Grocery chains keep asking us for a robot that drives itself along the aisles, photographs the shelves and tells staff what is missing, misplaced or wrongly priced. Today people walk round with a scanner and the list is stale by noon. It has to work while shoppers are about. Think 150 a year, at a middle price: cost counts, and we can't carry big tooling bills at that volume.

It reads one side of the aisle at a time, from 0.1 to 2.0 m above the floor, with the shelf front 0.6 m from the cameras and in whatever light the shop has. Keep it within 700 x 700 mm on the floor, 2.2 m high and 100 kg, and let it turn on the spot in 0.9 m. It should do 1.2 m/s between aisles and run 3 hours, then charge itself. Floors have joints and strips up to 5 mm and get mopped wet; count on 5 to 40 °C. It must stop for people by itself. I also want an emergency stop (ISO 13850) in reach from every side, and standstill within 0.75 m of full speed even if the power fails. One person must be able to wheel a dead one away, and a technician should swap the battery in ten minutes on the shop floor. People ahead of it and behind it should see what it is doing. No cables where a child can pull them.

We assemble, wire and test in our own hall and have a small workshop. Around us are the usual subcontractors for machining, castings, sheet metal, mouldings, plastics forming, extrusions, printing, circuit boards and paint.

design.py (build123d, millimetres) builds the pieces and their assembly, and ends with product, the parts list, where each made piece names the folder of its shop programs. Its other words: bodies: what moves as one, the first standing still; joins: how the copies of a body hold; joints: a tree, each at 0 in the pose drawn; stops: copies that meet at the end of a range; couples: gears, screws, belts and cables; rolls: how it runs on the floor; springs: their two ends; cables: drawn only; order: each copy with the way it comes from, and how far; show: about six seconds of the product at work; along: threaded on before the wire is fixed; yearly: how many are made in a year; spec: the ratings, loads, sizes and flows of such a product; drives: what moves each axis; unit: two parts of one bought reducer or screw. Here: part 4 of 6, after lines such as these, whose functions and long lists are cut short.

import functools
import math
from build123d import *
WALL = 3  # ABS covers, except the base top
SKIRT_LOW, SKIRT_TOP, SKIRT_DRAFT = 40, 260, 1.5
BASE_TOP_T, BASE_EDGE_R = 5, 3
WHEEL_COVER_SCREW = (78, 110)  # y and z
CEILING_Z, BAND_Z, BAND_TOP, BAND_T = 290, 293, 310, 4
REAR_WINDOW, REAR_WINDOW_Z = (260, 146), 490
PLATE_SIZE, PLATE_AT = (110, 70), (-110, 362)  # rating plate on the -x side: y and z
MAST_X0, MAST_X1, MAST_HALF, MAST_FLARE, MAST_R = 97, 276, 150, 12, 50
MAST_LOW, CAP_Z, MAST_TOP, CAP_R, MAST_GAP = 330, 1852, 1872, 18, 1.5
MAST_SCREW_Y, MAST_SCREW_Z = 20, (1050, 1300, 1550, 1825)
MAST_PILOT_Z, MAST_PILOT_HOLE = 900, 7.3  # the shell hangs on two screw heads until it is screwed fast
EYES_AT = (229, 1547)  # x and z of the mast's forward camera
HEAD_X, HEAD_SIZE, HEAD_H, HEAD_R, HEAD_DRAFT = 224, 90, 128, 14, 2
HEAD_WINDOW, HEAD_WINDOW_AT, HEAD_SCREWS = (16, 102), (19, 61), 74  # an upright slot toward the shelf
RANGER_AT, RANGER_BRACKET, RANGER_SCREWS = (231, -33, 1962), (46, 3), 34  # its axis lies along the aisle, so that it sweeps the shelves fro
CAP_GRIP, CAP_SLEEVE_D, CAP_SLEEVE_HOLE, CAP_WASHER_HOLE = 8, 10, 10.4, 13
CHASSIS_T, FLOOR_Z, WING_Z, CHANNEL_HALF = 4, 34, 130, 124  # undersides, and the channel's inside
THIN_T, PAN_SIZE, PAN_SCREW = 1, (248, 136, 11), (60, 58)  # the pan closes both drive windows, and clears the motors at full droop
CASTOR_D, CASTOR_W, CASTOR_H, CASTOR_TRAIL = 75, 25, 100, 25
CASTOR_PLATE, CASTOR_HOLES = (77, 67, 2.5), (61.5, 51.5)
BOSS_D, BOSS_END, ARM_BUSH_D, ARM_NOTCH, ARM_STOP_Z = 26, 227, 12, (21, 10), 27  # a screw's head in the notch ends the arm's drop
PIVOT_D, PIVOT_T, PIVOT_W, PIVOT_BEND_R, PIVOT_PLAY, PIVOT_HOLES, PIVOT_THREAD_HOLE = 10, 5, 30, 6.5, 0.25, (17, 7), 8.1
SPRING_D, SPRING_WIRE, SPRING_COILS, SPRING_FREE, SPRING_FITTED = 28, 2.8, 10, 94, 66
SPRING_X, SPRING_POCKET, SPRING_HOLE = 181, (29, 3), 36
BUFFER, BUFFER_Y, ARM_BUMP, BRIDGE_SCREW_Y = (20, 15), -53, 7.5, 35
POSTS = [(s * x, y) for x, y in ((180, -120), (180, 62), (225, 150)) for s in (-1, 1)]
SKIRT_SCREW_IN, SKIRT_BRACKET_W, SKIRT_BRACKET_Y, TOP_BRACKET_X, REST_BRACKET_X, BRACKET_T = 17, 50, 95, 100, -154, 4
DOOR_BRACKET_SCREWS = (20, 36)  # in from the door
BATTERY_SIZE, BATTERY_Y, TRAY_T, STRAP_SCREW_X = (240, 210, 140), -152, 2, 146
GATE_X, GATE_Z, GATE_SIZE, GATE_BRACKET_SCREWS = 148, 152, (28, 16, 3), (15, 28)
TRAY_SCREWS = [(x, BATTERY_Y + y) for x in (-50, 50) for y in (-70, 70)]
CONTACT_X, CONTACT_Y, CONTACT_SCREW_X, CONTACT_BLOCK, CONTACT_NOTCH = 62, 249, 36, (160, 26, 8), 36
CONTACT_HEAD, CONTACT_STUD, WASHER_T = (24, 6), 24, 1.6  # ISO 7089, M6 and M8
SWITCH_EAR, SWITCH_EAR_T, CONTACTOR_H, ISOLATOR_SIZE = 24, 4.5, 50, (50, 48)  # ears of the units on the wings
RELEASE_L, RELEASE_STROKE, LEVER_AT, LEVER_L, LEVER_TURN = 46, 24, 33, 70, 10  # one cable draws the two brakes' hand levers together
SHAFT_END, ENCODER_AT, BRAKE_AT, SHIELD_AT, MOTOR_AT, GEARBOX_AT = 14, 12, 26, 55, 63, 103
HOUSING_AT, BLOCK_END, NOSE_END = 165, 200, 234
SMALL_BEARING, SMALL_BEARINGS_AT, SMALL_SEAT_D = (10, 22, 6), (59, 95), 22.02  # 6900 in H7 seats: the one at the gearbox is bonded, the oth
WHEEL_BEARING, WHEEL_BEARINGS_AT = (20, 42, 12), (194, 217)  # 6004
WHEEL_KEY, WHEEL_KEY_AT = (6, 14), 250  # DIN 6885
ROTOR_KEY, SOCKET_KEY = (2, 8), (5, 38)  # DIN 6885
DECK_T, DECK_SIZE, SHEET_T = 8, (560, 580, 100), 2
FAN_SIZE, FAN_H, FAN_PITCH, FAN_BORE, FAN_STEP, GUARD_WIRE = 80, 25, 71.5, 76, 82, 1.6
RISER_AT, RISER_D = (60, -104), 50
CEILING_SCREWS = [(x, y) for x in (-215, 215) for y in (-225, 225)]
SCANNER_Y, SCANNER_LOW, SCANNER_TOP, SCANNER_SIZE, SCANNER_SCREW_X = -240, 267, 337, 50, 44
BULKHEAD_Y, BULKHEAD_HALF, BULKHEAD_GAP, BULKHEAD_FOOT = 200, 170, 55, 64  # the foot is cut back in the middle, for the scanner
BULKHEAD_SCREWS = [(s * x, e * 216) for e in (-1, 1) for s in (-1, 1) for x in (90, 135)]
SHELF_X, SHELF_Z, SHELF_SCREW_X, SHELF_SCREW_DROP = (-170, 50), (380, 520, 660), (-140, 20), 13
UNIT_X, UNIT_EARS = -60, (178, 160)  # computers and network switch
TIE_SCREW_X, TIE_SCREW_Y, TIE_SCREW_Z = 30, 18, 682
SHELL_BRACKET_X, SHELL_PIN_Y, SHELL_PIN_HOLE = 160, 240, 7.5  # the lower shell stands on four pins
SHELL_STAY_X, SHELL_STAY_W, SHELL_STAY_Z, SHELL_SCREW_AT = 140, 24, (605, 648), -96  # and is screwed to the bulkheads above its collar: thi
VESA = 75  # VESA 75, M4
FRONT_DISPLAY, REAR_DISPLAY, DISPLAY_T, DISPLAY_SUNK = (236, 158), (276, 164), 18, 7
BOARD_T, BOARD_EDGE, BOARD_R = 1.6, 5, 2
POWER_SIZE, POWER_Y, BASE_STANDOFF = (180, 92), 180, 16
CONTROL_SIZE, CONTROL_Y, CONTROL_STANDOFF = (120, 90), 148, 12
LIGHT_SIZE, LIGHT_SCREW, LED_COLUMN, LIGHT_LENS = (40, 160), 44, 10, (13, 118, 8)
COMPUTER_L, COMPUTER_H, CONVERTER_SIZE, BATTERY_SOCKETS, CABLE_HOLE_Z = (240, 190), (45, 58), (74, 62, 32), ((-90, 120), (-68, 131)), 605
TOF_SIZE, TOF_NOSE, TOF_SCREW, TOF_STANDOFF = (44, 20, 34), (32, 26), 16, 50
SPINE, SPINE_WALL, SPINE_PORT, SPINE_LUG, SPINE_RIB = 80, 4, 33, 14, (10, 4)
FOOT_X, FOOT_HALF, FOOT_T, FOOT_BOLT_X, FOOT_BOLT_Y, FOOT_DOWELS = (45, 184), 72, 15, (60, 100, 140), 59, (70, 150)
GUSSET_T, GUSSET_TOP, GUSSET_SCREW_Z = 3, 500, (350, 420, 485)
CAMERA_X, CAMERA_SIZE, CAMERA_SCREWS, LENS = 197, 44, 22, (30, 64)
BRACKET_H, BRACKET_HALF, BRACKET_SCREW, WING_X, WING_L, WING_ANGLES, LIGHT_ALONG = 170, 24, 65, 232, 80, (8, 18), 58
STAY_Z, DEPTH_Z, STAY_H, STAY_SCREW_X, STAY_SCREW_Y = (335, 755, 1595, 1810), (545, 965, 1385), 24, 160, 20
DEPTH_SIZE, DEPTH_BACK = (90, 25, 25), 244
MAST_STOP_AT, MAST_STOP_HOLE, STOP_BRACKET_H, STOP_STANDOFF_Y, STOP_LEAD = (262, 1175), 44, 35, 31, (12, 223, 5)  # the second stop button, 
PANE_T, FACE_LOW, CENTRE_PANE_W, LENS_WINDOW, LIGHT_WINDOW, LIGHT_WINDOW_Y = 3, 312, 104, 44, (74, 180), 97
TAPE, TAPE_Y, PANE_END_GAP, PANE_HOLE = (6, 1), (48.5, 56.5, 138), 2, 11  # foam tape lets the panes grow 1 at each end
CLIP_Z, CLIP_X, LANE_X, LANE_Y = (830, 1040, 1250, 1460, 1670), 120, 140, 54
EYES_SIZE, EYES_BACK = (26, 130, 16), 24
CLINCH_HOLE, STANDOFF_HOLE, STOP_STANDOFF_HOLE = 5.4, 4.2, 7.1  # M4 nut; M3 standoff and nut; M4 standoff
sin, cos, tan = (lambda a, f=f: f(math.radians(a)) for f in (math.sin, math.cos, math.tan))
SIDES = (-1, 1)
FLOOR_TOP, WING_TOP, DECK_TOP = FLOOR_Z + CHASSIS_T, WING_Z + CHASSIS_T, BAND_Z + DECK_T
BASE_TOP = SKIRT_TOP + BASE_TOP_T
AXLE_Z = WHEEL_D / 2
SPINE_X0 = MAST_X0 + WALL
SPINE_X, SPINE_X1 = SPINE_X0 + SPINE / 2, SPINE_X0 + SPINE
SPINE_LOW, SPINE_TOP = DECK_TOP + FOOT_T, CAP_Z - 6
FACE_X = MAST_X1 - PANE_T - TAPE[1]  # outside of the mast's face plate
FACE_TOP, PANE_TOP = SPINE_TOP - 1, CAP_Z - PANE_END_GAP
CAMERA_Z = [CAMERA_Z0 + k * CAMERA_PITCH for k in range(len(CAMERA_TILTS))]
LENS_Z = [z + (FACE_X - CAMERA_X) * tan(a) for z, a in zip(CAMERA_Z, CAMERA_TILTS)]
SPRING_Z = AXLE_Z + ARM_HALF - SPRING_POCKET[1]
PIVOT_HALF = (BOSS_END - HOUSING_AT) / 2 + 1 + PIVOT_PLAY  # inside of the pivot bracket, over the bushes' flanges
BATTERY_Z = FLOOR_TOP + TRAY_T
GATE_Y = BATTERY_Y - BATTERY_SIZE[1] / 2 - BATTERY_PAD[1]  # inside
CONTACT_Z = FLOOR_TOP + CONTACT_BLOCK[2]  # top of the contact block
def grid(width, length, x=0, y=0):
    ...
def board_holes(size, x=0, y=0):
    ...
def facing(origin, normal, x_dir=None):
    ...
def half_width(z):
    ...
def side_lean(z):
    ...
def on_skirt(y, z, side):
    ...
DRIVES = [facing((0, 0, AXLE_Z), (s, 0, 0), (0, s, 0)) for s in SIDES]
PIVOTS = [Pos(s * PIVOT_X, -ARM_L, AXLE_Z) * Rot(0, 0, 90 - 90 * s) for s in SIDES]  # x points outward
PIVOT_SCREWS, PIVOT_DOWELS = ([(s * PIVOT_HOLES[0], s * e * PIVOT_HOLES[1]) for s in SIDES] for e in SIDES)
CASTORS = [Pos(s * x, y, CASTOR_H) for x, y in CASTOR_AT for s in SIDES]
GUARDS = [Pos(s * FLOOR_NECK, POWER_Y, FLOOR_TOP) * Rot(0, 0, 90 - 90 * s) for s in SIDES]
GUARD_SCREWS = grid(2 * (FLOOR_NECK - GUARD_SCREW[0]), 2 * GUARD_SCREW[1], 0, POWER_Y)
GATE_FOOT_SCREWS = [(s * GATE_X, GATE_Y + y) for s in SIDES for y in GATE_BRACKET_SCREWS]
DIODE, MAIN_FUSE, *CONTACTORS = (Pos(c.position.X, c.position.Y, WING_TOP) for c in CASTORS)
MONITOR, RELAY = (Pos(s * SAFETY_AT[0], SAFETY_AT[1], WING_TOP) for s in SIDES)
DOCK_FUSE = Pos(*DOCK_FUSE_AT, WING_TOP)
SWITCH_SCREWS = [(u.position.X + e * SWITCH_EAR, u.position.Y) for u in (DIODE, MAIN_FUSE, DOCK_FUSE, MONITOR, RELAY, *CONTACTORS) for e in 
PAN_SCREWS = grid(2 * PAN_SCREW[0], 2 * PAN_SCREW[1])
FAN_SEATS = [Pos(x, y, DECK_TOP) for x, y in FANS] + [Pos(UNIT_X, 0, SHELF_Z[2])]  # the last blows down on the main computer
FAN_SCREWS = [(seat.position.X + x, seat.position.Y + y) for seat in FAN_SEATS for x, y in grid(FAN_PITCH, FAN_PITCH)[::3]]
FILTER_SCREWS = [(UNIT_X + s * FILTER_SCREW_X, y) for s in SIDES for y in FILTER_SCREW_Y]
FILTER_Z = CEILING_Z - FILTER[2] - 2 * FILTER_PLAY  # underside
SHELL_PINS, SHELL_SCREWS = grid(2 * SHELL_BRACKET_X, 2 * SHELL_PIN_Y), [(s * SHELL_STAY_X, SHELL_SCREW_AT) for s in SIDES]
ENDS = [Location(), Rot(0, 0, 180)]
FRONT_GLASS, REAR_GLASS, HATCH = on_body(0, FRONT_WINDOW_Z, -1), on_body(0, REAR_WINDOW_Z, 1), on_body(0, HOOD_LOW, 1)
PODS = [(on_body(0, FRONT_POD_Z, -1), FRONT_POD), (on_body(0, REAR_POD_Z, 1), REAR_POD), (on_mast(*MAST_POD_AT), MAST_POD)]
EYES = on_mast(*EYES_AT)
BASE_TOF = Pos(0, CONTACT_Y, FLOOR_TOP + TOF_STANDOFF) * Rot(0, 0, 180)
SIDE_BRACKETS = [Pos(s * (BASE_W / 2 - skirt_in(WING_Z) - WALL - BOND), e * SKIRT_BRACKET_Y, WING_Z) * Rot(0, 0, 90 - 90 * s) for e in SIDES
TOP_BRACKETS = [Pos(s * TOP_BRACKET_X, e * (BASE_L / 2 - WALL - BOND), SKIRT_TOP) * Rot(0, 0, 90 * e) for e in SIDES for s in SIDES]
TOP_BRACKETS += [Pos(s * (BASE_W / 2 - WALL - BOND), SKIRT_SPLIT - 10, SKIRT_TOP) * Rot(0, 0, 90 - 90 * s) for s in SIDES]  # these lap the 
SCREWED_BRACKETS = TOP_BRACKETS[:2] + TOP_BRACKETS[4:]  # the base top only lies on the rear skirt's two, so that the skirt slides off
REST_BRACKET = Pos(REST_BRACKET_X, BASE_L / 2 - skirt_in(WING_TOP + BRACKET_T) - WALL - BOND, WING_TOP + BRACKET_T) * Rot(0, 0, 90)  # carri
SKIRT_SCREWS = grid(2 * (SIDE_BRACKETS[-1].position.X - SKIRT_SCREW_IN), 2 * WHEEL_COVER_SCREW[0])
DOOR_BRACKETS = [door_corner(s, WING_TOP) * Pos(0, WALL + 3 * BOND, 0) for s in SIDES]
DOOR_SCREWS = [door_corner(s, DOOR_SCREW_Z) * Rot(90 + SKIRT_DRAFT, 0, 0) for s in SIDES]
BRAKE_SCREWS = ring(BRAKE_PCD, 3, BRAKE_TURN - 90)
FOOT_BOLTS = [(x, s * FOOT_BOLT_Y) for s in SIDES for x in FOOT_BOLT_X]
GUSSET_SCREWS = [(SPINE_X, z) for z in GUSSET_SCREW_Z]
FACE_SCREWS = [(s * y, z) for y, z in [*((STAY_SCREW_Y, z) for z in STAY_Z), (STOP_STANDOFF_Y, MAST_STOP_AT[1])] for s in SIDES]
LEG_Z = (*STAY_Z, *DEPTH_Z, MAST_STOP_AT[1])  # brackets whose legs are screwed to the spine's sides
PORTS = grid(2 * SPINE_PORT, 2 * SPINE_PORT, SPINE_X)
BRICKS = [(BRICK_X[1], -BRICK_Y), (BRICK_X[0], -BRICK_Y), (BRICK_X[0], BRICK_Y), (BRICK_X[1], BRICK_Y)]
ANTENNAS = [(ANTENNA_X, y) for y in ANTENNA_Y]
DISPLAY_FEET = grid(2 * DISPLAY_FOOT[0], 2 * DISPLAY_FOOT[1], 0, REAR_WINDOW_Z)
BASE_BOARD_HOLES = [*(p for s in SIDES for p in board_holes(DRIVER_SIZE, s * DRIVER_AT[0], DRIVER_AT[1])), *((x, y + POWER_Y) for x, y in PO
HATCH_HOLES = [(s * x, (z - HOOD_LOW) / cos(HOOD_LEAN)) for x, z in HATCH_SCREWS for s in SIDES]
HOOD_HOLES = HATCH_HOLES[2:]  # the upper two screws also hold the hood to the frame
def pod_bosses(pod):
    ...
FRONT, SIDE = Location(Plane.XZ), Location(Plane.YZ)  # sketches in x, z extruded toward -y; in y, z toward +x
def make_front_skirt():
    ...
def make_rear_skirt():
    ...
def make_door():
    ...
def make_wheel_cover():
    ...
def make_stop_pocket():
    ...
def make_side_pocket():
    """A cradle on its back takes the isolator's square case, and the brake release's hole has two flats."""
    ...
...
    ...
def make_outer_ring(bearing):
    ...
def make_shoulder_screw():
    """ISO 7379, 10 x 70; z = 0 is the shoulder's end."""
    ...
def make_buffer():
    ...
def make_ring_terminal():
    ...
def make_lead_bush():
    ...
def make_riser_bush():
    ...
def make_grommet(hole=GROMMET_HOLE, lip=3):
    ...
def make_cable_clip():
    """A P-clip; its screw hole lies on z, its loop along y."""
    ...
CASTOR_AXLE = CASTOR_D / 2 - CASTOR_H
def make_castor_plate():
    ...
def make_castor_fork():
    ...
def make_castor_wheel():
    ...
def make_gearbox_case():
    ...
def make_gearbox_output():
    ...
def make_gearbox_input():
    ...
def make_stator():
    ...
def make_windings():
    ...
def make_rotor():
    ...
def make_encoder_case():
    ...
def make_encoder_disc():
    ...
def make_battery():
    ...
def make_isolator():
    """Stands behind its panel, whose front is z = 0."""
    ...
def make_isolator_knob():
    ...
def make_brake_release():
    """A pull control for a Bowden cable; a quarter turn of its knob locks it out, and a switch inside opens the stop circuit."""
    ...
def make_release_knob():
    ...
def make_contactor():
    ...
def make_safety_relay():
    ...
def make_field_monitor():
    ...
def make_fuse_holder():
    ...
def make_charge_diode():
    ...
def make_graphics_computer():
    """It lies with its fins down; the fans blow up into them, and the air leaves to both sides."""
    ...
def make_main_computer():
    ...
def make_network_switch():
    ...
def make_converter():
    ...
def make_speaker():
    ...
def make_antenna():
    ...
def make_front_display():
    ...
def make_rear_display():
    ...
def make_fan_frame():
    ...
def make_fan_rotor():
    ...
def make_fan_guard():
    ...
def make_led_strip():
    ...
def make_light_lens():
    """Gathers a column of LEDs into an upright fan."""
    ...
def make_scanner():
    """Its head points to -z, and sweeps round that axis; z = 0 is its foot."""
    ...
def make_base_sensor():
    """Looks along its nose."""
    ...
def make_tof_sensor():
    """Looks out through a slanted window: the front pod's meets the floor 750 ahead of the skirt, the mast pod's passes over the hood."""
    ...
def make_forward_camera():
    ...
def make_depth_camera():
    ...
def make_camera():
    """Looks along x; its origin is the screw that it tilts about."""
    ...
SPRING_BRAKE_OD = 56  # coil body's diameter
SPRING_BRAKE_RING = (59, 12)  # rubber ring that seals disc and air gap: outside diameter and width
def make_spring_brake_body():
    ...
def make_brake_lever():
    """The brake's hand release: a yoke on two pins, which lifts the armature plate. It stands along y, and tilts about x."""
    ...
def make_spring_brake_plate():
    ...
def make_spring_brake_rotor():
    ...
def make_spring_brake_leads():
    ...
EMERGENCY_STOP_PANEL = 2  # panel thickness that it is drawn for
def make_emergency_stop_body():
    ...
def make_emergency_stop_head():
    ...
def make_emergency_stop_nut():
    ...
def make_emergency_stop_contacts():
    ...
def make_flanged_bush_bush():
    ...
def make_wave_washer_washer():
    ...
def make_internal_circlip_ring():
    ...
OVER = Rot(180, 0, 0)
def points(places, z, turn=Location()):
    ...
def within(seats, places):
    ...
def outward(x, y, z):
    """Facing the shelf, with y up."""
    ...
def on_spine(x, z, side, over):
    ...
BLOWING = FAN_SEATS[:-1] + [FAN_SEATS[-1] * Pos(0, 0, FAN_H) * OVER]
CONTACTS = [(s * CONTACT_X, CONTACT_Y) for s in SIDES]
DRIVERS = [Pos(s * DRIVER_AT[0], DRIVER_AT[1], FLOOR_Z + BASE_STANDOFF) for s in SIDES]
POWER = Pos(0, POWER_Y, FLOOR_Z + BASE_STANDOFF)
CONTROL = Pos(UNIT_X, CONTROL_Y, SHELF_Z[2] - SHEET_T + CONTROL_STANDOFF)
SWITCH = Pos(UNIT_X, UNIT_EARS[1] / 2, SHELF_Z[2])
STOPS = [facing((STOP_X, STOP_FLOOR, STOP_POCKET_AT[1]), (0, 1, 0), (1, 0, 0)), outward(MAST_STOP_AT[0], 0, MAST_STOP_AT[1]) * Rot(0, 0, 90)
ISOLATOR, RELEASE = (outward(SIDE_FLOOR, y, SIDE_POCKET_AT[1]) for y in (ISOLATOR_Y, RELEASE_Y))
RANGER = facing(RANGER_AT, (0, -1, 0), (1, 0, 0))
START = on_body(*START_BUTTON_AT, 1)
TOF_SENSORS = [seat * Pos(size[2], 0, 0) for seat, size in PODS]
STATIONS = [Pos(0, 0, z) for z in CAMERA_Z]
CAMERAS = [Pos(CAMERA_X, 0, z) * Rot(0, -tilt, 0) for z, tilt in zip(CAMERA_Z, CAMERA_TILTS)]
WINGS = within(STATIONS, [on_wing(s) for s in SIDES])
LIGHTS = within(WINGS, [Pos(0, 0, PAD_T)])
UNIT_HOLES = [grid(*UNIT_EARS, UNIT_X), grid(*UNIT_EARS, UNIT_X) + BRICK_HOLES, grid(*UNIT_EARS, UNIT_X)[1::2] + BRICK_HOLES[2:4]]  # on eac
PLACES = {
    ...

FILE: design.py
    "Brake lever": within(DRIVES, [Pos(0, 0, LEVER_AT)]),
    "Brake disc": within(DRIVES, [Pos(0, 0, SHIELD_AT) * Rot(0, 180, 0)]),
    "Encoder case": DRIVES,
    "Encoder disc": DRIVES,
    "Brake screw": within(DRIVES, points(BRAKE_SCREWS, BRAKE_AT - 2, OVER)),
    "Housing screw": within(PIVOTS, points(PIVOT_SCREWS, WING_TOP - AXLE_Z)),
    "Housing dowel": within(PIVOTS, points(PIVOT_DOWELS, WING_TOP - AXLE_Z - 10)),
    "Castor plate": CASTORS,
    "Castor fork": CASTORS,
    "Castor wheel": within(CASTORS, [Pos(0, CASTOR_TRAIL, CASTOR_AXLE) * Rot(0, 90, 0)]),
    "Castor pad": CASTORS,
    "Pad screw": within(CASTORS, points(grid(*CASTOR_HOLES), WING_TOP - CASTOR_H)),
    "Front castor screw": within(CASTORS[:2], points(grid(*CASTOR_HOLES), -CASTOR_PLATE[2], OVER)),
    "Rear castor screw": within(CASTORS[2:], points(grid(*CASTOR_HOLES), -CASTOR_PLATE[2], OVER)),
    "Arm bush": within(PIVOTS, [facing((s * (BOSS_END - HOUSING_AT) / 2, 0, 0), (s, 0, 0)) for s in SIDES]),
    "Pivot bracket": PIVOTS,
    "Pivot screw": within(PIVOTS, [outward(-PIVOT_HALF, 0, 0)]),
    "Pivot nut": within(PIVOTS, [outward(-PIVOT_HALF - PIVOT_T, 0, 0) * OVER]),
    "Arm stop screw": within(PIVOTS, [outward(-PIVOT_HALF, 0, ARM_STOP_Z)]),
    "Buffer": [Pos(s * SPRING_X, y, z) * OVER for s in SIDES for y, z in ((BUFFER_Y, WING_Z), (0, SPRING_Z + SPRING_FITTED))],
    "Spring": points([(s * SPRING_X, 0) for s in SIDES], SPRING_Z),
    "Spring bridge": points([(s * SPRING_X, 0) for s in SIDES], WING_TOP),
    "Bridge screw": points(grid(2 * SPRING_X, 2 * BRIDGE_SCREW_Y), WING_TOP + 3),
    "Belly pan": [Pos(0, 0, FLOOR_Z) * OVER],
    "Pan screw": points(PAN_SCREWS, FLOOR_Z - THIN_T, OVER),
    "Post": points(POSTS, WING_TOP),
    "Post screw": points(POSTS, WING_Z, OVER),
    "Battery tray": [Pos(0, BATTERY_Y, FLOOR_TOP)],
    "Tray screw": points(TRAY_SCREWS, BATTERY_Z),
    "Battery": [Pos(0, BATTERY_Y, BATTERY_Z)],
    "Battery strap": [Pos(0, BATTERY_Y, WING_TOP)],
    "Battery pad": [facing((0, GATE_Y, GATE_Z), (0, -1, 0), (1, 0, 0))],
    "Strap screw": points([(s * STRAP_SCREW_X, BATTERY_Y) for s in SIDES], WING_TOP + TRAY_T),
    "Battery gate": [Pos(0, GATE_Y, GATE_Z)],
    "Gate screw": [facing((s * GATE_X, GATE_Y - GATE_SIZE[2], GATE_Z), (0, -1, 0)) for s in SIDES],
    "Gate bracket": points([(s * GATE_X, GATE_Y) for s in SIDES], WING_TOP),
    "Gate bracket screw": points(GATE_FOOT_SCREWS, WING_TOP + BRACKET_T),
    "Isolator": [ISOLATOR],
    "Isolator knob": [ISOLATOR],
    "Knob screw": [ISOLATOR * Pos(0, 0, 24)],
    "Brake release": [RELEASE],
    "Release knob": [RELEASE],
    "Safety relay": [RELAY],
    "Field monitor": [MONITOR],
    "Contactor": CONTACTORS,
    "Main fuse": [MAIN_FUSE],
    "Dock fuse": [DOCK_FUSE],
    "Charge diode": [DIODE],
    "Switch screw": points(SWITCH_SCREWS, WING_TOP + SWITCH_EAR_T),
    "Contact block": [Pos(0, CONTACT_Y, CONTACT_Z)],
    "Charging contact": points(CONTACTS, FLOOR_TOP),
    "Contact washer": points(CONTACTS, CONTACT_Z),
    "Contact nut": points(CONTACTS, CONTACT_Z + WASHER_T) + points(CONTACTS, CONTACT_Z + WASHER_T + 6.2),
    "Ring terminal": [Pos(x, y, CONTACT_Z + WASHER_T + 5.2) * Rot(0, 0, -90 * s) for s, (x, y) in zip(SIDES, CONTACTS)],
    "Contact block screw": points([(s * CONTACT_SCREW_X, CONTACT_Y) for s in SIDES], CONTACT_Z),
    "Sensor standoff": points([(s * TOF_SCREW, CONTACT_Y) for s in SIDES], FLOOR_TOP),
    "Standoff screw": points([(s * TOF_SCREW, CONTACT_Y) for s in SIDES], FLOOR_Z, OVER),
    "Base sensor": [BASE_TOF],
    "Range sensor": TOF_SENSORS,
    "Splash guard": GUARDS,
    "Splash guard screw": points(GUARD_SCREWS, FLOOR_TOP + SHEET_T),
    "Base standoff": points(BASE_BOARD_HOLES, FLOOR_Z),
    "Driver board": DRIVERS,
    "Power board": [POWER],
    "Base board screw": points(BASE_BOARD_HOLES, FLOOR_Z + BASE_STANDOFF + BOARD_T),
    "Door bracket": DOOR_BRACKETS,
    "Door bracket screw": within(DOOR_BRACKETS, points([(0, y) for y in DOOR_BRACKET_SCREWS], BRACKET_T)),
    "Front skirt": [Location()],
    "Rear skirt": [Location()],
    "Skirt bracket": SIDE_BRACKETS + TOP_BRACKETS + [REST_BRACKET],
    "Skirt screw": points(SKIRT_SCREWS, WING_Z - BRACKET_T, OVER),
    "Door": [Location()],
    "Door screw": DOOR_SCREWS,
    "Wheel cover": ENDS,
    "Wheel cover screw": [on_skirt(e * WHEEL_COVER_SCREW[0], WHEEL_COVER_SCREW[1], s) for s in SIDES for e in SIDES],
    "Stop pocket": [Location()],
    "Side pocket": [Location()],
    "Stop button": STOPS,
    "Stop button head": STOPS,
    "Stop button nut": [STOPS[0] * Pos(0, 0, EMERGENCY_STOP_PANEL - WALL), STOPS[1], STOPS[2] * Pos(0, 0, EMERGENCY_STOP_PANEL - WALL)],
    "Stop button contacts": STOPS,
    "Panel nut": [START * Pos(0, 0, -WALL) * OVER, ISOLATOR, RELEASE * Pos(0, 0, -WALL) * OVER],
    "Base top": [Pos(0, 0, SKIRT_TOP)],
    "Neck": [Pos(0, 0, BASE_TOP)],
    "Base top screw": within(SCREWED_BRACKETS, [Pos(-SKIRT_SCREW_IN, 0, BASE_TOP_T)]),
    "Deck": [Pos(0, 0, BAND_Z)],
    "Ceiling": [Pos(0, 0, CEILING_Z)],
    "Ceiling screw": points(CEILING_SCREWS, CEILING_Z, OVER),
    "LED strip": [Pos(0, 0, BAND_Z) * Rot(0, 0, 180)],
    "Light band": within(ENDS, [Pos(0, 0, BAND_Z)]),
    "Deck screw": points(POSTS, DECK_TOP),
    "Riser bush": [Pos(*RISER_AT, DECK_TOP)],
    "Foot dowel": points([(x, 0) for x in FOOT_DOWELS], BAND_Z),
    "Shell pin": points(SHELL_PINS, BAND_Z),
    "Filter guide": [Pos(UNIT_X, 0, CEILING_Z) * Rot(0, 180, 0)],
    "Filter guide screw": points(FILTER_SCREWS, CEILING_Z - THIN_T, OVER),
    "Filter frame": [Pos(UNIT_X, 0, FILTER_Z)],
    "Fan filter": [Pos(UNIT_X, 0, FILTER_Z)],
    "Fan frame": BLOWING,
    "Fan rotor": BLOWING,
    "Fan guard": within(FAN_SEATS, [Pos(0, 0, FAN_H)]),
    "Fan screw": within(FAN_SEATS, points(grid(FAN_PITCH, FAN_PITCH)[::3], FAN_H + GUARD_WIRE)),
    "Fan nut": points(FAN_SCREWS[-2:], SHELF_Z[2] - SHEET_T, OVER),
    "Laser scanner": [Pos(0, SCANNER_Y, SCANNER_TOP)],
    "Scanner bracket": [Pos(0, SCANNER_Y, DECK_TOP)],
    "Scanner screw": points([(s * 17, SCANNER_Y + s * 17) for s in SIDES], SCANNER_TOP + SHEET_T),
    "Scanner bracket screw": points([(s * SCANNER_SCREW_X, SCANNER_Y) for s in SIDES], DECK_TOP + SHEET_T),
    "Spine": [Location()],
    "Mast foot": [Pos(0, 0, DECK_TOP)],
    "Spine screw": points(PORTS, DECK_TOP + 7, OVER),
    "Front gusset": [Location()],
    "Rear gusset": [Location()],
    "Gusset screw": [on_spine(x, z, s, GUSSET_T) for s in SIDES for x, z in GUSSET_SCREWS],
    "Foot washer": points(FOOT_BOLTS, SPINE_LOW + GUSSET_T),
    "Foot screw": points(FOOT_BOLTS, SPINE_LOW + GUSSET_T + WASHER_T),
    "Camera bracket": STATIONS,
    "Camera": CAMERAS,
    "Camera screw": within(CAMERAS, [facing((x, -BRACKET_HALF - SHEET_T, 0), (0, -1, 0)) for x in (0, CAMERA_SCREWS)]),
    "Thermal pad": WINGS,
    "Light board": LIGHTS,
    "Light lens": within(LIGHTS, points([(s * LED_COLUMN, 0) for s in SIDES], BOARD_T)),
    "Light nut": within(WINGS, points([(0, e * LIGHT_SCREW) for e in SIDES], -SHEET_T, OVER)),
    "Light screw": within(LIGHTS, points([(0, e * LIGHT_SCREW) for e in SIDES], BOARD_T)),
    "Bracket screw": [outward(SPINE_X1 + SHEET_T, 0, z + e * BRACKET_SCREW) for z in CAMERA_Z for e in SIDES],
    "Face stay": [Pos(0, 0, z) for z in STAY_Z],
    "Stay nut": [outward(FACE_X - 2 * SHEET_T, s * STAY_SCREW_Y, z) * OVER for z in STAY_Z for s in SIDES],
    "Depth bracket": [Pos(0, 0, z) for z in DEPTH_Z],
    "Depth camera": [outward(DEPTH_BACK, 0, z) for z in DEPTH_Z],
    "Depth camera screw": [outward(DEPTH_BACK - SHEET_T, s * STAY_SCREW_Y, z) * OVER for z in DEPTH_Z for s in SIDES],
    "Stop bracket": [Pos(0, 0, MAST_STOP_AT[1])],
    "Stop grommet": [FRONT * Pos(STOP_LEAD[1], MAST_STOP_AT[1] + STOP_LEAD[2], SPINE / 2 + SHEET_T)],
    "Stop standoff": [outward(MAST_STOP_AT[0] - SHEET_T, y, z) for y, z in FACE_SCREWS[-2:]],
    "Stay screw": [on_spine(STAY_SCREW_X, z + e * 6, s, SHEET_T) for s in SIDES for z in LEG_Z for e in SIDES],
    "Eyes bracket": [Location()],
    "Forward camera": [EYES * Pos(0, 0, -EYES_BACK)],
    "Forward camera screw": within([EYES], points([(0, e * 15) for e in SIDES], -EYES_BACK - SHEET_T, OVER)),
    "Eyes bracket screw": [on_spine(STAY_SCREW_X, EYES_AT[1] + e * 15, -1, SHEET_T) for e in SIDES],
    "Cable clip": [on_spine(CLIP_X, z, s, 0) for s in SIDES for z in CLIP_Z],
    "Clip screw": [on_spine(CLIP_X, z, s, 2) for s in SIDES for z in CLIP_Z],
    "Bulkhead": ENDS[:1],
    "Rear bulkhead": ENDS[1:],
    "Grommet": [LEANING] + [facing((0, e * (BULKHEAD_Y + SHEET_T), z), (0, e, 0)) for e, z in zip(SIDES, (CABLE_HOLE_Z, REAR_WINDOW_Z - 10))],
    "Bulkhead screw": points(BULKHEAD_SCREWS, DECK_TOP + SHEET_T),
    "Front display": [FRONT_GLASS * Pos(0, 0, -DISPLAY_SUNK)],
    "Display spacer": within([FRONT_GLASS], points(grid(VESA, VESA), -BULKHEAD_GAP)),
    "Front display screw": within([FRONT_GLASS], points(grid(VESA, VESA), -BULKHEAD_GAP - SHEET_T, OVER)),
    "Rear display": [REAR_GLASS * Pos(0, 0, -DISPLAY_SUNK)],
    "Display bracket": [Location()],
    "Display nut": [facing((x, BULKHEAD_Y, z), (0, -1, 0)) for x, z in DISPLAY_FEET],
    "Rear display screw": within([REAR_GLASS], points(grid(VESA, VESA), -DISPLAY_SUNK - DISPLAY_T - SHEET_T, OVER)),
    "Display foot screw": [facing((x, BULKHEAD_Y + 2 * SHEET_T, z), (0, 1, 0)) for x, z in DISPLAY_FEET],
    "Hood standoff": within([HATCH], points(HOOD_HOLES, -BULKHEAD_GAP)),
    "Hood standoff screw": within([HATCH], points(HOOD_HOLES, -BULKHEAD_GAP - SHEET_T, OVER)),
    "Bottom shelf": [Pos(0, 0, SHELF_Z[0])],
    "Shelf": [Pos(0, 0, z) for z in SHELF_Z[1:]],
    "Shelf nut": [facing((x, e * (BULKHEAD_Y - SHEET_T), z - SHELF_SCREW_DROP), (0, -e, 0)) for z in SHELF_Z for e in SIDES for x in SHELF_SCREW_X],
    "Shelf screw": [facing((x, e * (BULKHEAD_Y + SHEET_T), z - SHELF_SCREW_DROP), (0, e, 0)) for z in SHELF_Z for e in SIDES for x in SHELF_SCREW_X],
    "Unit nut": [p for z, holes in zip(SHELF_Z, UNIT_HOLES) for p in points(holes, z - SHEET_T, OVER)],
    "Unit screw": [p for z, holes in zip(SHELF_Z, UNIT_HOLES) for p in points(holes, z + 2)],
    "Graphics computer": [Pos(UNIT_X, 0, SHELF_Z[0])],
    "Main computer": [Pos(UNIT_X, 0, SHELF_Z[1])],
    "Converter 19 V": points(BRICKS[0:1], SHELF_Z[1]),
    "Converter 12 V": points(BRICKS[1:2], SHELF_Z[1]),
    "Converter 5 V": points(BRICKS[2:3], SHELF_Z[1]),
    "Converter 24 V": points(BRICKS[3:4], SHELF_Z[1]),
    "Network switch": [SWITCH],
    "Speaker": points(BRICKS[1:2], SHELF_Z[2]),
    "Antenna": points(ANTENNAS, SHELF_Z[2]),
    "Antenna nut": points(ANTENNAS, SHELF_Z[2] - SHEET_T, OVER),
    "Control standoff": points(board_holes(CONTROL_SIZE, UNIT_X, CONTROL_Y), SHELF_Z[2] - SHEET_T),
    "Control board": [CONTROL],
    "Control board screw": within([CONTROL], points(board_holes(CONTROL_SIZE), BOARD_T)),
    "Spine tie": [Location()],
    "Tie nut": points([(TIE_SCREW_X, s * TIE_SCREW_Y) for s in SIDES], SHELF_Z[2] - SHEET_T, OVER),
    "Tie screw": points([(TIE_SCREW_X, s * TIE_SCREW_Y) for s in SIDES], SHELF_Z[2] + 3) + [outward(SPINE_X0 - 3, s * TIE_SCREW_Y, TIE_SCREW_Z) * OVER for s in SIDES],
    "Mast shell": [Location()],
    "Eye insert": [EYES],
    "Mast pod": [PODS[2][0]],
    "Mast screw": [outward(MAST_X0, s * MAST_SCREW_Y, z) * OVER for z in MAST_SCREW_Z for s in SIDES],
    "Mast pilot screw": [outward(SPINE_X0, s * MAST_SCREW_Y, MAST_PILOT_Z) * OVER for s in SIDES],
    "Mast face": [Location()],
    "Lens baffle": [outward(FACE_X - SHEET_T, 0, z) for z in LENS_Z],
    "Pane tape": [outward(FACE_X, s * y, 0) for y in TAPE_Y for s in SIDES],
    "Centre pane": [outward(MAST_X1 - PANE_T, 0, 0)],
    "Light pane": [outward(MAST_X1 - PANE_T, 0, (FACE_LOW + PANE_TOP) / 2) * Rot(0, 0, a) for a in (0, 180)],
    "Face screw": [outward(FACE_X, y, z) for y, z in FACE_SCREWS],
    "Mast cap": [Location()],
    "Laser ranger": [RANGER],
    "Ranger screw": within([RANGER], points([(s * 17, s * 17) for s in SIDES], RANGER_BRACKET[1])),
    "Ranger bracket": [Location()],
    "Ranger bracket screw": points(grid(RANGER_SCREWS, RANGER_SCREWS, RANGER_AT[0]), MAST_TOP - WALL, OVER),
    "Head": [Pos(HEAD_X, 0, MAST_TOP)],
    "Head pane": [outward(HEAD_X + HEAD_SIZE / 2 - WALL - HEAD_WINDOW_AT[1] * tan(HEAD_DRAFT), HEAD_WINDOW_AT[0], MAST_TOP + HEAD_WINDOW_AT[1]) * Rot(-HEAD_DRAFT, 0, 0)],
    "Head screw": points(grid(HEAD_SCREWS, HEAD_SCREWS, HEAD_X), MAST_TOP - WALL, OVER),
    "Cap sleeve": points(PORTS[2:], SPINE_TOP),
    "Cap washer": points(PORTS[2:], SPINE_TOP + CAP_GRIP),
    "Cap screw": points(PORTS[2:], SPINE_TOP + CAP_GRIP + WASHER_T),
    "Lower shell": [Location()],
    "Collar": [Location()],
    "Shell bracket": within(ENDS, [Pos(s * SHELL_BRACKET_X, 0, 0) for s in SIDES]),
    "Shell stay": within(ENDS, [Pos(s * SHELL_STAY_X, 0, 0) for s in SIDES]),
    "Shell nut": within(within(ENDS, [LEANING]), points(SHELL_SCREWS, -SHEET_T, OVER)),
    "Shell screw": within(within(ENDS, [LEANING]), points(SHELL_SCREWS, 3)),
    "Rear window": [REAR_GLASS],
    "Rear bezel": [REAR_GLASS * Pos(0, 0, -WALL)],
    "Start button": [START],
    "Front pod": [PODS[0][0]],
    "Rating plate": [facing((-half_width(PLATE_AT[1]), *PLATE_AT), (-cos(side_lean(PLATE_AT[1])), 0, sin(side_lean(PLATE_AT[1]))), (0, -1, 0))],
    "Hood": [Location()],
    "Front window": [FRONT_GLASS],
    "Front bezel": [FRONT_GLASS * Pos(0, 0, -WALL)],
    "Rear pod": [PODS[1][0]],
    "Pod screw": [p for seat, size in PODS for p in within([seat], points(pod_bosses(size), -WALL, OVER))],
    "Sensor screw": within(TOF_SENSORS, points([(s * TOF_SCREW, 0) for s in SIDES], -WALL, OVER)),
    "Hatch frame": [HATCH * Pos(0, 0, -WALL)],
    "Hatch nut": within([HATCH], points(HATCH_HOLES[:2], -WALL - SHEET_T, OVER)),
    "Hatch": [HATCH],
    "Hatch screw": within([HATCH], points(HATCH_HOLES, 0)),
}

if __name__ == "__main__":
    assembly = Compound(children=[
        *[p * piece for piece in [make_chassis()] for p in PLACES["Chassis"]],  # Chassis
        *[p * piece for piece in [make_bearing_housing()] for p in PLACES["Bearing housing"]],  # Bearing housing
        *[p * piece for piece in [make_outer_ring(WHEEL_BEARING)] for p in PLACES["Wheel bearing outer"]],  # Wheel bearing outer
        *[p * piece for piece in [make_inner_ring(WHEEL_BEARING)] for p in PLACES["Wheel bearing inner"]],  # Wheel bearing inner
        *[p * piece for piece in [make_inner_spacer()] for p in PLACES["Inner spacer"]],  # Inner spacer
        *[p * piece for piece in [make_outer_spacer()] for p in PLACES["Outer spacer"]],  # Outer spacer
        *[p * piece for piece in [make_internal_circlip_ring()] for p in PLACES["Circlip"]],  # Circlip
        *[p * piece for piece in [make_axle()] for p in PLACES["Axle"]],  # Axle
        *[p * piece for piece in [make_key(*WHEEL_KEY)] for p in PLACES["Wheel key"]],  # Wheel key
        *[p * piece for piece in [make_wheel_hub()] for p in PLACES["Wheel hub"]],  # Wheel hub
        *[p * piece for piece in [make_tread()] for p in PLACES["Tread"]],  # Tread
        *[p * piece for piece in [make_sleeve(30, 8.4, 0, 2.5)] for p in PLACES["Wheel washer"]],  # Wheel washer
        *[p * piece for piece in [make_screw("ISO7380", 8, 16)] for p in PLACES["Wheel screw"]],  # Wheel screw
        *[p * piece for piece in [make_gearbox_case()] for p in PLACES["Gearbox case"]],  # Gearbox case
        *[p * piece for piece in [make_gearbox_output()] for p in PLACES["Gearbox output"]],  # Gearbox output
        *[p * piece for piece in [make_gearbox_input()] for p in PLACES["Gearbox input"]],  # Gearbox input
        *[p * piece for piece in [make_screw("ISO4762", 5, 45)] for p in PLACES["Gearbox screw"]],  # Gearbox screw
        *[p * piece for piece in [make_motor_housing()] for p in PLACES["Motor housing"]],  # Motor housing
        *[p * piece for piece in [make_screw("ISO4762", 4, 12)] for p in PLACES["Motor screw"]],  # Motor screw
        *[p * piece for piece in [make_lead_bush()] for p in PLACES["Lead bush"]],  # Lead bush
        *[p * piece for piece in [make_stator()] for p in PLACES["Stator"]],  # Stator
        *[p * piece for piece in [make_windings()] for p in PLACES["Windings"]],  # Windings
        *[p * piece for piece in [make_rotor()] for p in PLACES["Rotor"]],  # Rotor
        *[p * piece for piece in [make_rotor_shaft()] for p in PLACES["Rotor shaft"]],  # Rotor shaft
        *[p * piece for piece in [make_key(*ROTOR_KEY)] for p in PLACES["Rotor key"]],  # Rotor key
        *[p * piece for piece in [make_outer_ring(SMALL_BEARING)] for p in PLACES["Motor bearing outer"]],  # Motor bearing outer
        *[p * piece for piece in [make_inner_ring(SMALL_BEARING)] for p in PLACES["Motor bearing inner"]],  # Motor bearing inner
        *[p * piece for piece in [make_end_shield()] for p in PLACES["End shield"]],  # End shield
        *[p * piece for piece in [make_wave_washer_washer()] for p in PLACES["Wave washer"]],  # Wave washer
        *[p * piece for piece in [make_screw("ISO4762", 3, 16)] for p in PLACES["Shield screw"]],  # Shield screw
        *[p * piece for piece in [make_spring_brake_body()] for p in PLACES["Brake body"]],  # Brake body
        *[p * piece for piece in [make_spring_brake_plate()] for p in PLACES["Brake plate"]],  # Brake plate
        *[p * piece for piece in [make_spring_brake_leads()] for p in PLACES["Brake leads"]],  # Brake leads
        *[p * piece for piece in [make_sleeve(SPRING_BRAKE_RING[0], SPRING_BRAKE_OD, 0, SPRING_BRAKE_RING[1])] for p in PLACES["Brake ring"]],  # Brake ring
        *[p * piece for piece in [make_brake_lever()] for p in PLACES["Brake lever"]],  # Brake lever
        *[p * piece for piece in [make_spring_brake_rotor()] for p in PLACES["Brake disc"]],  # Brake disc
        *[p * piece for piece in [make_encoder_case()] for p in PLACES["Encoder case"]],  # Encoder case
        *[p * piece for piece in [make_encoder_disc()] for p in PLACES["Encoder disc"]],  # Encoder disc
        *[p * piece for piece in [make_screw("ISO4762", 3, 40)] for p in PLACES["Brake screw"]],  # Brake screw
        *[p * piece for piece in [make_screw("ISO4762", 6, 10)] for p in PLACES["Housing screw"]],  # Housing screw
        *[p * piece for piece in [make_dowel(10)] for p in PLACES["Housing dowel"]],  # Housing dowel
        *[p * piece for piece in [make_castor_plate()] for p in PLACES["Castor plate"]],  # Castor plate
        *[p * piece for piece in [make_castor_fork()] for p in PLACES["Castor fork"]],  # Castor fork
        *[p * piece for piece in [make_castor_wheel()] for p in PLACES["Castor wheel"]],  # Castor wheel
        *[p * piece for piece in [make_castor_pad()] for p in PLACES["Castor pad"]],  # Castor pad
        *[p * piece for piece in [make_screw("ISO4762", 6, 16)] for p in PLACES["Pad screw"]],  # Pad screw
        *[p * piece for piece in [make_screw("ISO4762", 6, 12)] for p in PLACES["Front castor screw"]],  # Front castor screw
        *[p * piece for piece in [make_screw("ISO4762", 6, 12)] for p in PLACES["Rear castor screw"]],  # Rear castor screw
        *[p * piece for piece in [make_flanged_bush_bush()] for p in PLACES["Arm bush"]],  # Arm bush
        *[p * piece for piece in [make_pivot_bracket()] for p in PLACES["Pivot bracket"]],  # Pivot bracket
        *[p * piece for piece in [make_shoulder_screw()] for p in PLACES["Pivot screw"]],  # Pivot screw
        *[p * piece for piece in [make_nut(13, 8, 6.8)] for p in PLACES["Pivot nut"]],  # Pivot nut
        *[p * piece for piece in [make_screw("ISO4762", 8, 10)] for p in PLACES["Arm stop screw"]],  # Arm stop screw
        *[p * piece for piece in [make_buffer()] for p in PLACES["Buffer"]],  # Buffer
        *[p * piece for piece in [make_spring()] for p in PLACES["Spring"]],  # Spring
        *[p * piece for piece in [make_spring_bridge()] for p in PLACES["Spring bridge"]],  # Spring bridge
        *[p * piece for piece in [make_screw("ISO4762", 4, 10)] for p in PLACES["Bridge screw"]],  # Bridge screw
        *[p * piece for piece in [make_belly_pan()] for p in PLACES["Belly pan"]],  # Belly pan
        *[p * piece for piece in [make_screw("ISO7380", 4, 6)] for p in PLACES["Pan screw"]],  # Pan screw
        *[p * piece for piece in [make_post()] for p in PLACES["Post"]],  # Post

        *[p * piece for piece in [make_screw("ISO4762", 8, 20)] for p in PLACES["Post screw"]],  # Post screw
        *[p * piece for piece in [make_battery_tray()] for p in PLACES["Battery tray"]],  # Battery tray
        *[p * piece for piece in [make_screw("ISO7380", 4, 6)] for p in PLACES["Tray screw"]],  # Tray screw
        *[p * piece for piece in [make_battery()] for p in PLACES["Battery"]],  # Battery
        *[p * piece for piece in [make_battery_strap()] for p in PLACES["Battery strap"]],  # Battery strap
        *[p * piece for piece in [make_battery_pad()] for p in PLACES["Battery pad"]],  # Battery pad
        *[p * piece for piece in [make_screw("ISO4762", 4, 6)] for p in PLACES["Strap screw"]],  # Strap screw
        *[p * piece for piece in [make_battery_gate()] for p in PLACES["Battery gate"]],  # Battery gate
        *[p * piece for piece in [make_screw("ISO4762", 4, 10)] for p in PLACES["Gate screw"]],  # Gate screw
        *[p * piece for piece in [make_gate_bracket()] for p in PLACES["Gate bracket"]],  # Gate bracket
        *[p * piece for piece in [make_screw("ISO4762", 4, 8)] for p in PLACES["Gate bracket screw"]],  # Gate bracket screw
        *[p * piece for piece in [make_isolator()] for p in PLACES["Isolator"]],  # Isolator
        *[p * piece for piece in [make_isolator_knob()] for p in PLACES["Isolator knob"]],  # Isolator knob
        *[p * piece for piece in [make_screw("ISO4762", 3, 10)] for p in PLACES["Knob screw"]],  # Knob screw
        *[p * piece for piece in [make_brake_release()] for p in PLACES["Brake release"]],  # Brake release
        *[p * piece for piece in [make_release_knob()] for p in PLACES["Release knob"]],  # Release knob
        *[p * piece for piece in [make_safety_relay()] for p in PLACES["Safety relay"]],  # Safety relay
        *[p * piece for piece in [make_field_monitor()] for p in PLACES["Field monitor"]],  # Field monitor
        *[p * piece for piece in [make_contactor()] for p in PLACES["Contactor"]],  # Contactor
        *[p * piece for piece in [make_fuse_holder()] for p in PLACES["Main fuse"]],  # Main fuse
        *[p * piece for piece in [make_fuse_holder()] for p in PLACES["Dock fuse"]],  # Dock fuse
        *[p * piece for piece in [make_charge_diode()] for p in PLACES["Charge diode"]],  # Charge diode
        *[p * piece for piece in [make_screw("ISO4762", 4, 10)] for p in PLACES["Switch screw"]],  # Switch screw
        *[p * piece for piece in [make_contact_block()] for p in PLACES["Contact block"]],  # Contact block
        *[p * piece for piece in [make_charging_contact()] for p in PLACES["Charging contact"]],  # Charging contact
        *[p * piece for piece in [make_sleeve(12, 6.4, 0, WASHER_T)] for p in PLACES["Contact washer"]],  # Contact washer
        *[p * piece for piece in [make_nut(10, 6, 5.2)] for p in PLACES["Contact nut"]],  # Contact nut
        *[p * piece for piece in [make_ring_terminal()] for p in PLACES["Ring terminal"]],  # Ring terminal
        *[p * piece for piece in [make_screw("ISO7380", 4, 12)] for p in PLACES["Contact block screw"]],  # Contact block screw
        *[p * piece for piece in [make_male_standoff()] for p in PLACES["Sensor standoff"]],  # Sensor standoff
        *[p * piece for piece in [make_screw("ISO7380", 3, 12)] for p in PLACES["Standoff screw"]],  # Standoff screw
        *[p * piece for piece in [make_base_sensor()] for p in PLACES["Base sensor"]],  # Base sensor
        *[p * piece for piece in [make_tof_sensor()] for p in PLACES["Range sensor"]],  # Range sensor
        *[p * piece for piece in [make_splash_guard()] for p in PLACES["Splash guard"]],  # Splash guard
        *[p * piece for piece in [make_screw("ISO7380", 4, 6)] for p in PLACES["Splash guard screw"]],  # Splash guard screw
        *[p * piece for piece in [make_sleeve(STANDOFF_HOLE, 3, 0, BASE_STANDOFF)] for p in PLACES["Base standoff"]],  # Base standoff
        *[p * piece for piece in [make_driver_board()] for p in PLACES["Driver board"]],  # Driver board
        *[p * piece for piece in [make_power_board()] for p in PLACES["Power board"]],  # Power board
        *[p * piece for piece in [make_screw("ISO4762", 3, 8)] for p in PLACES["Base board screw"]],  # Base board screw
        *[p * piece for piece in [make_door_bracket()] for p in PLACES["Door bracket"]],  # Door bracket
        *[p * piece for piece in [make_screw("ISO4762", 4, 8)] for p in PLACES["Door bracket screw"]],  # Door bracket screw
        *[p * piece for piece in [make_front_skirt()] for p in PLACES["Front skirt"]],  # Front skirt
        *[p * piece for piece in [make_rear_skirt()] for p in PLACES["Rear skirt"]],  # Rear skirt
        *[p * piece for piece in [make_skirt_bracket()] for p in PLACES["Skirt bracket"]],  # Skirt bracket
        *[p * piece for piece in [make_screw("ISO4762", 4, 8)] for p in PLACES["Skirt screw"]],  # Skirt screw
        *[p * piece for piece in [make_door()] for p in PLACES["Door"]],  # Door
        *[p * piece for piece in [make_screw("ISO7380", 4, 8)] for p in PLACES["Door screw"]],  # Door screw
        *[p * piece for piece in [make_wheel_cover()] for p in PLACES["Wheel cover"]],  # Wheel cover
        *[p * piece for piece in [make_screw("ISO7380", 4, 8)] for p in PLACES["Wheel cover screw"]],  # Wheel cover screw
        *[p * piece for piece in [make_stop_pocket()] for p in PLACES["Stop pocket"]],  # Stop pocket
        *[p * piece for piece in [make_side_pocket()] for p in PLACES["Side pocket"]],  # Side pocket
        *[p * piece for piece in [make_emergency_stop_body()] for p in PLACES["Stop button"]],  # Stop button
        *[p * piece for piece in [make_emergency_stop_head()] for p in PLACES["Stop button head"]],  # Stop button head
        *[p * piece for piece in [make_emergency_stop_nut()] for p in PLACES["Stop button nut"]],  # Stop button nut
        *[p * piece for piece in [make_emergency_stop_contacts()] for p in PLACES["Stop button contacts"]],  # Stop button contacts
        *[p * piece for piece in [make_nut(25, 22, 5)] for p in PLACES["Panel nut"]],  # Panel nut
        *[p * piece for piece in [make_base_top()] for p in PLACES["Base top"]],  # Base top
        *[p * piece for piece in [make_neck()] for p in PLACES["Neck"]],  # Neck
        *[p * piece for piece in [make_screw("ISO7380", 4, 10)] for p in PLACES["Base top screw"]],  # Base top screw
        *[p * piece for piece in [make_deck()] for p in PLACES["Deck"]],  # Deck
        *[p * piece for piece in [make_ceiling()] for p in PLACES["Ceiling"]],  # Ceiling
        *[p * piece for piece in [make_screw("ISO7380", 4, 10)] for p in PLACES["Ceiling screw"]],  # Ceiling screw
        *[p * piece for piece in [make_led_strip()] for p in PLACES["LED strip"]],  # LED strip
        *[p * piece for piece in [make_light_band()] for p in PLACES["Light band"]],  # Light band
        *[p * piece for piece in [make_screw("ISO4762", 8, 25)] for p in PLACES["Deck screw"]],  # Deck screw
        *[p * piece for piece in [make_riser_bush()] for p in PLACES["Riser bush"]],  # Riser bush
        *[p * piece for piece in [make_dowel(20)] for p in PLACES["Foot dowel"]],  # Foot dowel
        *[p * piece for piece in [make_dowel(20)] for p in PLACES["Shell pin"]],  # Shell pin
        *[p * piece for piece in [make_filter_guide()] for p in PLACES["Filter guide"]],  # Filter guide
        *[p * piece for piece in [make_screw("ISO7380", 4, 10)] for p in PLACES["Filter guide screw"]],  # Filter guide screw
        *[p * piece for piece in [make_filter_frame()] for p in PLACES["Filter frame"]],  # Filter frame
        *[p * piece for piece in [make_fan_filter()] for p in PLACES["Fan filter"]],  # Fan filter
        *[p * piece for piece in [make_fan_frame()] for p in PLACES["Fan frame"]],  # Fan frame
        *[p * piece for piece in [make_fan_rotor()] for p in PLACES["Fan rotor"]],  # Fan rotor
        *[p * piece for piece in [make_fan_guard()] for p in PLACES["Fan guard"]],  # Fan guard
        *[p * piece for piece in [make_screw("ISO4762", 4, 35)] for p in PLACES["Fan screw"]],  # Fan screw
        *[p * piece for piece in [make_clinch_nut()] for p in PLACES["Fan nut"]],  # Fan nut
        *[p * piece for piece in [make_scanner()] for p in PLACES["Laser scanner"]],  # Laser scanner
        *[p * piece for piece in [make_scanner_bracket()] for p in PLACES["Scanner bracket"]],  # Scanner bracket
        *[p * piece for piece in [make_screw("ISO4762", 3, 8)] for p in PLACES["Scanner screw"]],  # Scanner screw
        *[p * piece for piece in [make_screw("ISO4762", 4, 8)] for p in PLACES["Scanner bracket screw"]],  # Scanner bracket screw
        *[p * piece for piece in [make_spine()] for p in PLACES["Spine"]],  # Spine
        *[p * piece for piece in [make_mast_foot()] for p in PLACES["Mast foot"]],  # Mast foot
        *[p * piece for piece in [make_screw("ISO4762", 6, 25)] for p in PLACES["Spine screw"]],  # Spine screw
        *[p * piece for piece in [make_front_gusset()] for p in PLACES["Front gusset"]],  # Front gusset
        *[p * piece for piece in [make_rear_gusset()] for p in PLACES["Rear gusset"]],  # Rear gusset
        *[p * piece for piece in [make_screw("ISO4762", 5, 12)] for p in PLACES["Gusset screw"]],  # Gusset screw
        *[p * piece for piece in [make_sleeve(16, 8.4, 0, WASHER_T)] for p in PLACES["Foot washer"]],  # Foot washer
        *[p * piece for piece in [make_screw("ISO4762", 8, 30)] for p in PLACES["Foot screw"]],  # Foot screw
        *[p * piece for piece in [make_camera_bracket()] for p in PLACES["Camera bracket"]],  # Camera bracket
        *[p * piece for piece in [make_camera()] for p in PLACES["Camera"]],  # Camera
        *[p * piece for piece in [make_screw("ISO4762", 3, 8)] for p in PLACES["Camera screw"]],  # Camera screw
        *[p * piece for piece in [make_thermal_pad()] for p in PLACES["Thermal pad"]],  # Thermal pad
        *[p * piece for piece in [make_light_board()] for p in PLACES["Light board"]],  # Light board
        *[p * piece for piece in [make_light_lens()] for p in PLACES["Light lens"]],  # Light lens
        *[p * piece for piece in [make_clinch_nut(3, STANDOFF_HOLE, 6.3, 1.5)] for p in PLACES["Light nut"]],  # Light nut
        *[p * piece for piece in [make_screw("ISO7380", 3, 6)] for p in PLACES["Light screw"]],  # Light screw
        *[p * piece for piece in [make_screw("ISO4762", 4, 6)] for p in PLACES["Bracket screw"]],  # Bracket screw
        *[p * piece for piece in [make_face_stay()] for p in PLACES["Face stay"]],  # Face stay
        *[p * piece for piece in [make_clinch_nut()] for p in PLACES["Stay nut"]],  # Stay nut
        *[p * piece for piece in [make_depth_bracket()] for p in PLACES["Depth bracket"]],  # Depth bracket
        *[p * piece for piece in [make_depth_camera()] for p in PLACES["Depth camera"]],  # Depth camera
        *[p * piece for piece in [make_screw("ISO4762", 3, 6)] for p in PLACES["Depth camera screw"]],  # Depth camera screw
        *[p * piece for piece in [make_stop_bracket()] for p in PLACES["Stop bracket"]],  # Stop bracket
        *[p * piece for piece in [make_grommet(STOP_LEAD[0], 1.5)] for p in PLACES["Stop grommet"]],  # Stop grommet
        *[p * piece for piece in [make_sleeve(STOP_STANDOFF_HOLE, 4, 0, FACE_X - MAST_STOP_AT[0])] for p in PLACES["Stop standoff"]],  # Stop standoff
        *[p * piece for piece in [make_screw("ISO7380", 4, 6)] for p in PLACES["Stay screw"]],  # Stay screw
        *[p * piece for piece in [make_eyes_bracket()] for p in PLACES["Eyes bracket"]],  # Eyes bracket
        *[p * piece for piece in [make_forward_camera()] for p in PLACES["Forward camera"]],  # Forward camera
        *[p * piece for piece in [make_screw("ISO4762", 3, 6)] for p in PLACES["Forward camera screw"]],  # Forward camera screw
        *[p * piece for piece in [make_screw("ISO7380", 4, 6)] for p in PLACES["Eyes bracket screw"]],  # Eyes bracket screw
        *[p * piece for piece in [make_cable_clip()] for p in PLACES["Cable clip"]],  # Cable clip
        *[p * piece for piece in [make_screw("ISO7380", 4, 6)] for p in PLACES["Clip screw"]],  # Clip screw
        *[p * piece for piece in [make_bulkhead()] for p in PLACES["Bulkhead"]],  # Bulkhead
        *[p * piece for piece in [make_rear_bulkhead()] for p in PLACES["Rear bulkhead"]],  # Rear bulkhead
        *[p * piece for piece in [make_grommet()] for p in PLACES["Grommet"]],  # Grommet
        *[p * piece for piece in [make_screw("ISO4762", 5, 8)] for p in PLACES["Bulkhead screw"]],  # Bulkhead screw
        *[p * piece for piece in [make_front_display()] for p in PLACES["Front display"]],  # Front display
        *[p * piece for piece in [make_sleeve(8, 4.3, 0, BULKHEAD_GAP - DISPLAY_SUNK - DISPLAY_T)] for p in PLACES["Display spacer"]],  # Display spacer
        *[p * piece for piece in [make_screw("ISO4762", 4, 40)] for p in PLACES["Front display screw"]],  # Front display screw
        *[p * piece for piece in [make_rear_display()] for p in PLACES["Rear display"]],  # Rear display
        *[p * piece for piece in [make_display_bracket()] for p in PLACES["Display bracket"]],  # Display bracket
        *[p * piece for piece in [make_clinch_nut()] for p in PLACES["Display nut"]],  # Display nut
        *[p * piece for piece in [make_screw("ISO4762", 4, 10)] for p in PLACES["Rear display screw"]],  # Rear display screw
        *[p * piece for piece in [make_screw("ISO7380", 4, 8)] for p in PLACES["Display foot screw"]],  # Display foot screw
        *[p * piece for piece in [make_nut(7, 4, BULKHEAD_GAP - WALL - SHEET_T)] for p in PLACES["Hood standoff"]],  # Hood standoff
        *[p * piece for piece in [make_screw("ISO4762", 4, 10)] for p in PLACES["Hood standoff screw"]],  # Hood standoff screw
        *[p * piece for piece in [make_bottom_shelf()] for p in PLACES["Bottom shelf"]],  # Bottom shelf
        *[p * piece for piece in [make_shelf()] for p in PLACES["Shelf"]],  # Shelf
        *[p * piece for piece in [make_clinch_nut()] for p in PLACES["Shelf nut"]],  # Shelf nut
        *[p * piece for piece in [make_screw("ISO7380", 4, 8)] for p in PLACES["Shelf screw"]],  # Shelf screw
        *[p * piece for piece in [make_clinch_nut()] for p in PLACES["Unit nut"]],  # Unit nut
        *[p * piece for piece in [make_screw("ISO4762", 4, 8)] for p in PLACES["Unit screw"]],  # Unit screw
        *[p * piece for piece in [make_graphics_computer()] for p in PLACES["Graphics computer"]],  # Graphics computer
        *[p * piece for piece in [make_main_computer()] for p in PLACES["Main computer"]],  # Main computer
        *[p * piece for piece in [make_converter()] for p in PLACES["Converter 19 V"]],  # Converter 19 V
        *[p * piece for piece in [make_converter()] for p in PLACES["Converter 12 V"]],  # Converter 12 V
        *[p * piece for piece in [make_converter()] for p in PLACES["Converter 5 V"]],  # Converter 5 V
        *[p * piece for piece in [make_converter()] for p in PLACES["Converter 24 V"]],  # Converter 24 V
        *[p * piece for piece in [make_network_switch()] for p in PLACES["Network switch"]],  # Network switch
        *[p * piece for piece in [make_speaker()] for p in PLACES["Speaker"]],  # Speaker
        *[p * piece for piece in [make_antenna()] for p in PLACES["Antenna"]],  # Antenna
        *[p * piece for piece in [make_nut(10, 6, 5.2)] for p in PLACES["Antenna nut"]],  # Antenna nut
        *[p * piece for piece in [make_sleeve(STANDOFF_HOLE, 3, 0, CONTROL_STANDOFF)] for p in PLACES["Control standoff"]],  # Control standoff
        *[p * piece for piece in [make_control_board()] for p in PLACES["Control board"]],  # Control board
        *[p * piece for piece in [make_screw("ISO4762", 3, 8)] for p in PLACES["Control board screw"]],  # Control board screw
        *[p * piece for piece in [make_spine_tie()] for p in PLACES["Spine tie"]],  # Spine tie
        *[p * piece for piece in [make_clinch_nut()] for p in PLACES["Tie nut"]],  # Tie nut
        *[p * piece for piece in [make_screw("ISO4762", 4, 8)] for p in PLACES["Tie screw"]],  # Tie screw
        *[p * piece for piece in [make_mast_shell()] for p in PLACES["Mast shell"]],  # Mast shell
        *[p * piece for piece in [make_eye_insert()] for p in PLACES["Eye insert"]],  # Eye insert
        *[p * piece for piece in [make_mast_pod()] for p in PLACES["Mast pod"]],  # Mast pod
        *[p * piece for piece in [make_flush_screw()] for p in PLACES["Mast screw"]],  # Mast screw
        *[p * piece for piece in [make_screw("ISO4762", 4, 6)] for p in PLACES["Mast pilot screw"]],  # Mast pilot screw
        *[p * piece for piece in [make_mast_face()] for p in PLACES["Mast face"]],  # Mast face
        *[p * piece for piece in [make_lens_baffle()] for p in PLACES["Lens baffle"]],  # Lens baffle
        *[p * piece for piece in [make_pane_tape()] for p in PLACES["Pane tape"]],  # Pane tape
        *[p * piece for piece in [make_centre_pane()] for p in PLACES["Centre pane"]],  # Centre pane
        *[p * piece for piece in [make_light_pane()] for p in PLACES["Light pane"]],  # Light pane
        *[p * piece for piece in [make_screw("ISO7380", 4, 8)] for p in PLACES["Face screw"]],  # Face screw
        *[p * piece for piece in [make_mast_cap()] for p in PLACES["Mast cap"]],  # Mast cap
        *[p * piece for piece in [make_scanner()] for p in PLACES["Laser ranger"]],  # Laser ranger
        *[p * piece for piece in [make_screw("ISO7380", 3, 10)] for p in PLACES["Ranger screw"]],  # Ranger screw
        *[p * piece for piece in [make_ranger_bracket()] for p in PLACES["Ranger bracket"]],  # Ranger bracket
        *[p * piece for piece in [make_screw("ISO4762", 3, 8)] for p in PLACES["Ranger bracket screw"]],  # Ranger bracket screw
        *[p * piece for piece in [make_head()] for p in PLACES["Head"]],  # Head
        *[p * piece for piece in [make_head_pane()] for p in PLACES["Head pane"]],  # Head pane
        *[p * piece for piece in [make_tapping_screw()] for p in PLACES["Head screw"]],  # Head screw
        *[p * piece for piece in [make_sleeve(CAP_SLEEVE_D, 6.2, 0, CAP_GRIP)] for p in PLACES["Cap sleeve"]],  # Cap sleeve
        *[p * piece for piece in [make_sleeve(12, 6.4, 0, WASHER_T)] for p in PLACES["Cap washer"]],  # Cap washer
        *[p * piece for piece in [make_screw("ISO4762", 6, 25)] for p in PLACES["Cap screw"]],  # Cap screw
        *[p * piece for piece in [make_lower_shell()] for p in PLACES["Lower shell"]],  # Lower shell
        *[p * piece for piece in [make_collar()] for p in PLACES["Collar"]],  # Collar
        *[p * piece for piece in [make_shell_bracket()] for p in PLACES["Shell bracket"]],  # Shell bracket
        *[p * piece for piece in [make_shell_stay()] for p in PLACES["Shell stay"]],  # Shell stay
        *[p * piece for piece in [make_clinch_nut()] for p in PLACES["Shell nut"]],  # Shell nut
        *[p * piece for piece in [make_screw("ISO4762", 4, 10)] for p in PLACES["Shell screw"]],  # Shell screw
        *[p * piece for piece in [make_rear_window()] for p in PLACES["Rear window"]],  # Rear window
        *[p * piece for piece in [make_rear_bezel()] for p in PLACES["Rear bezel"]],  # Rear bezel
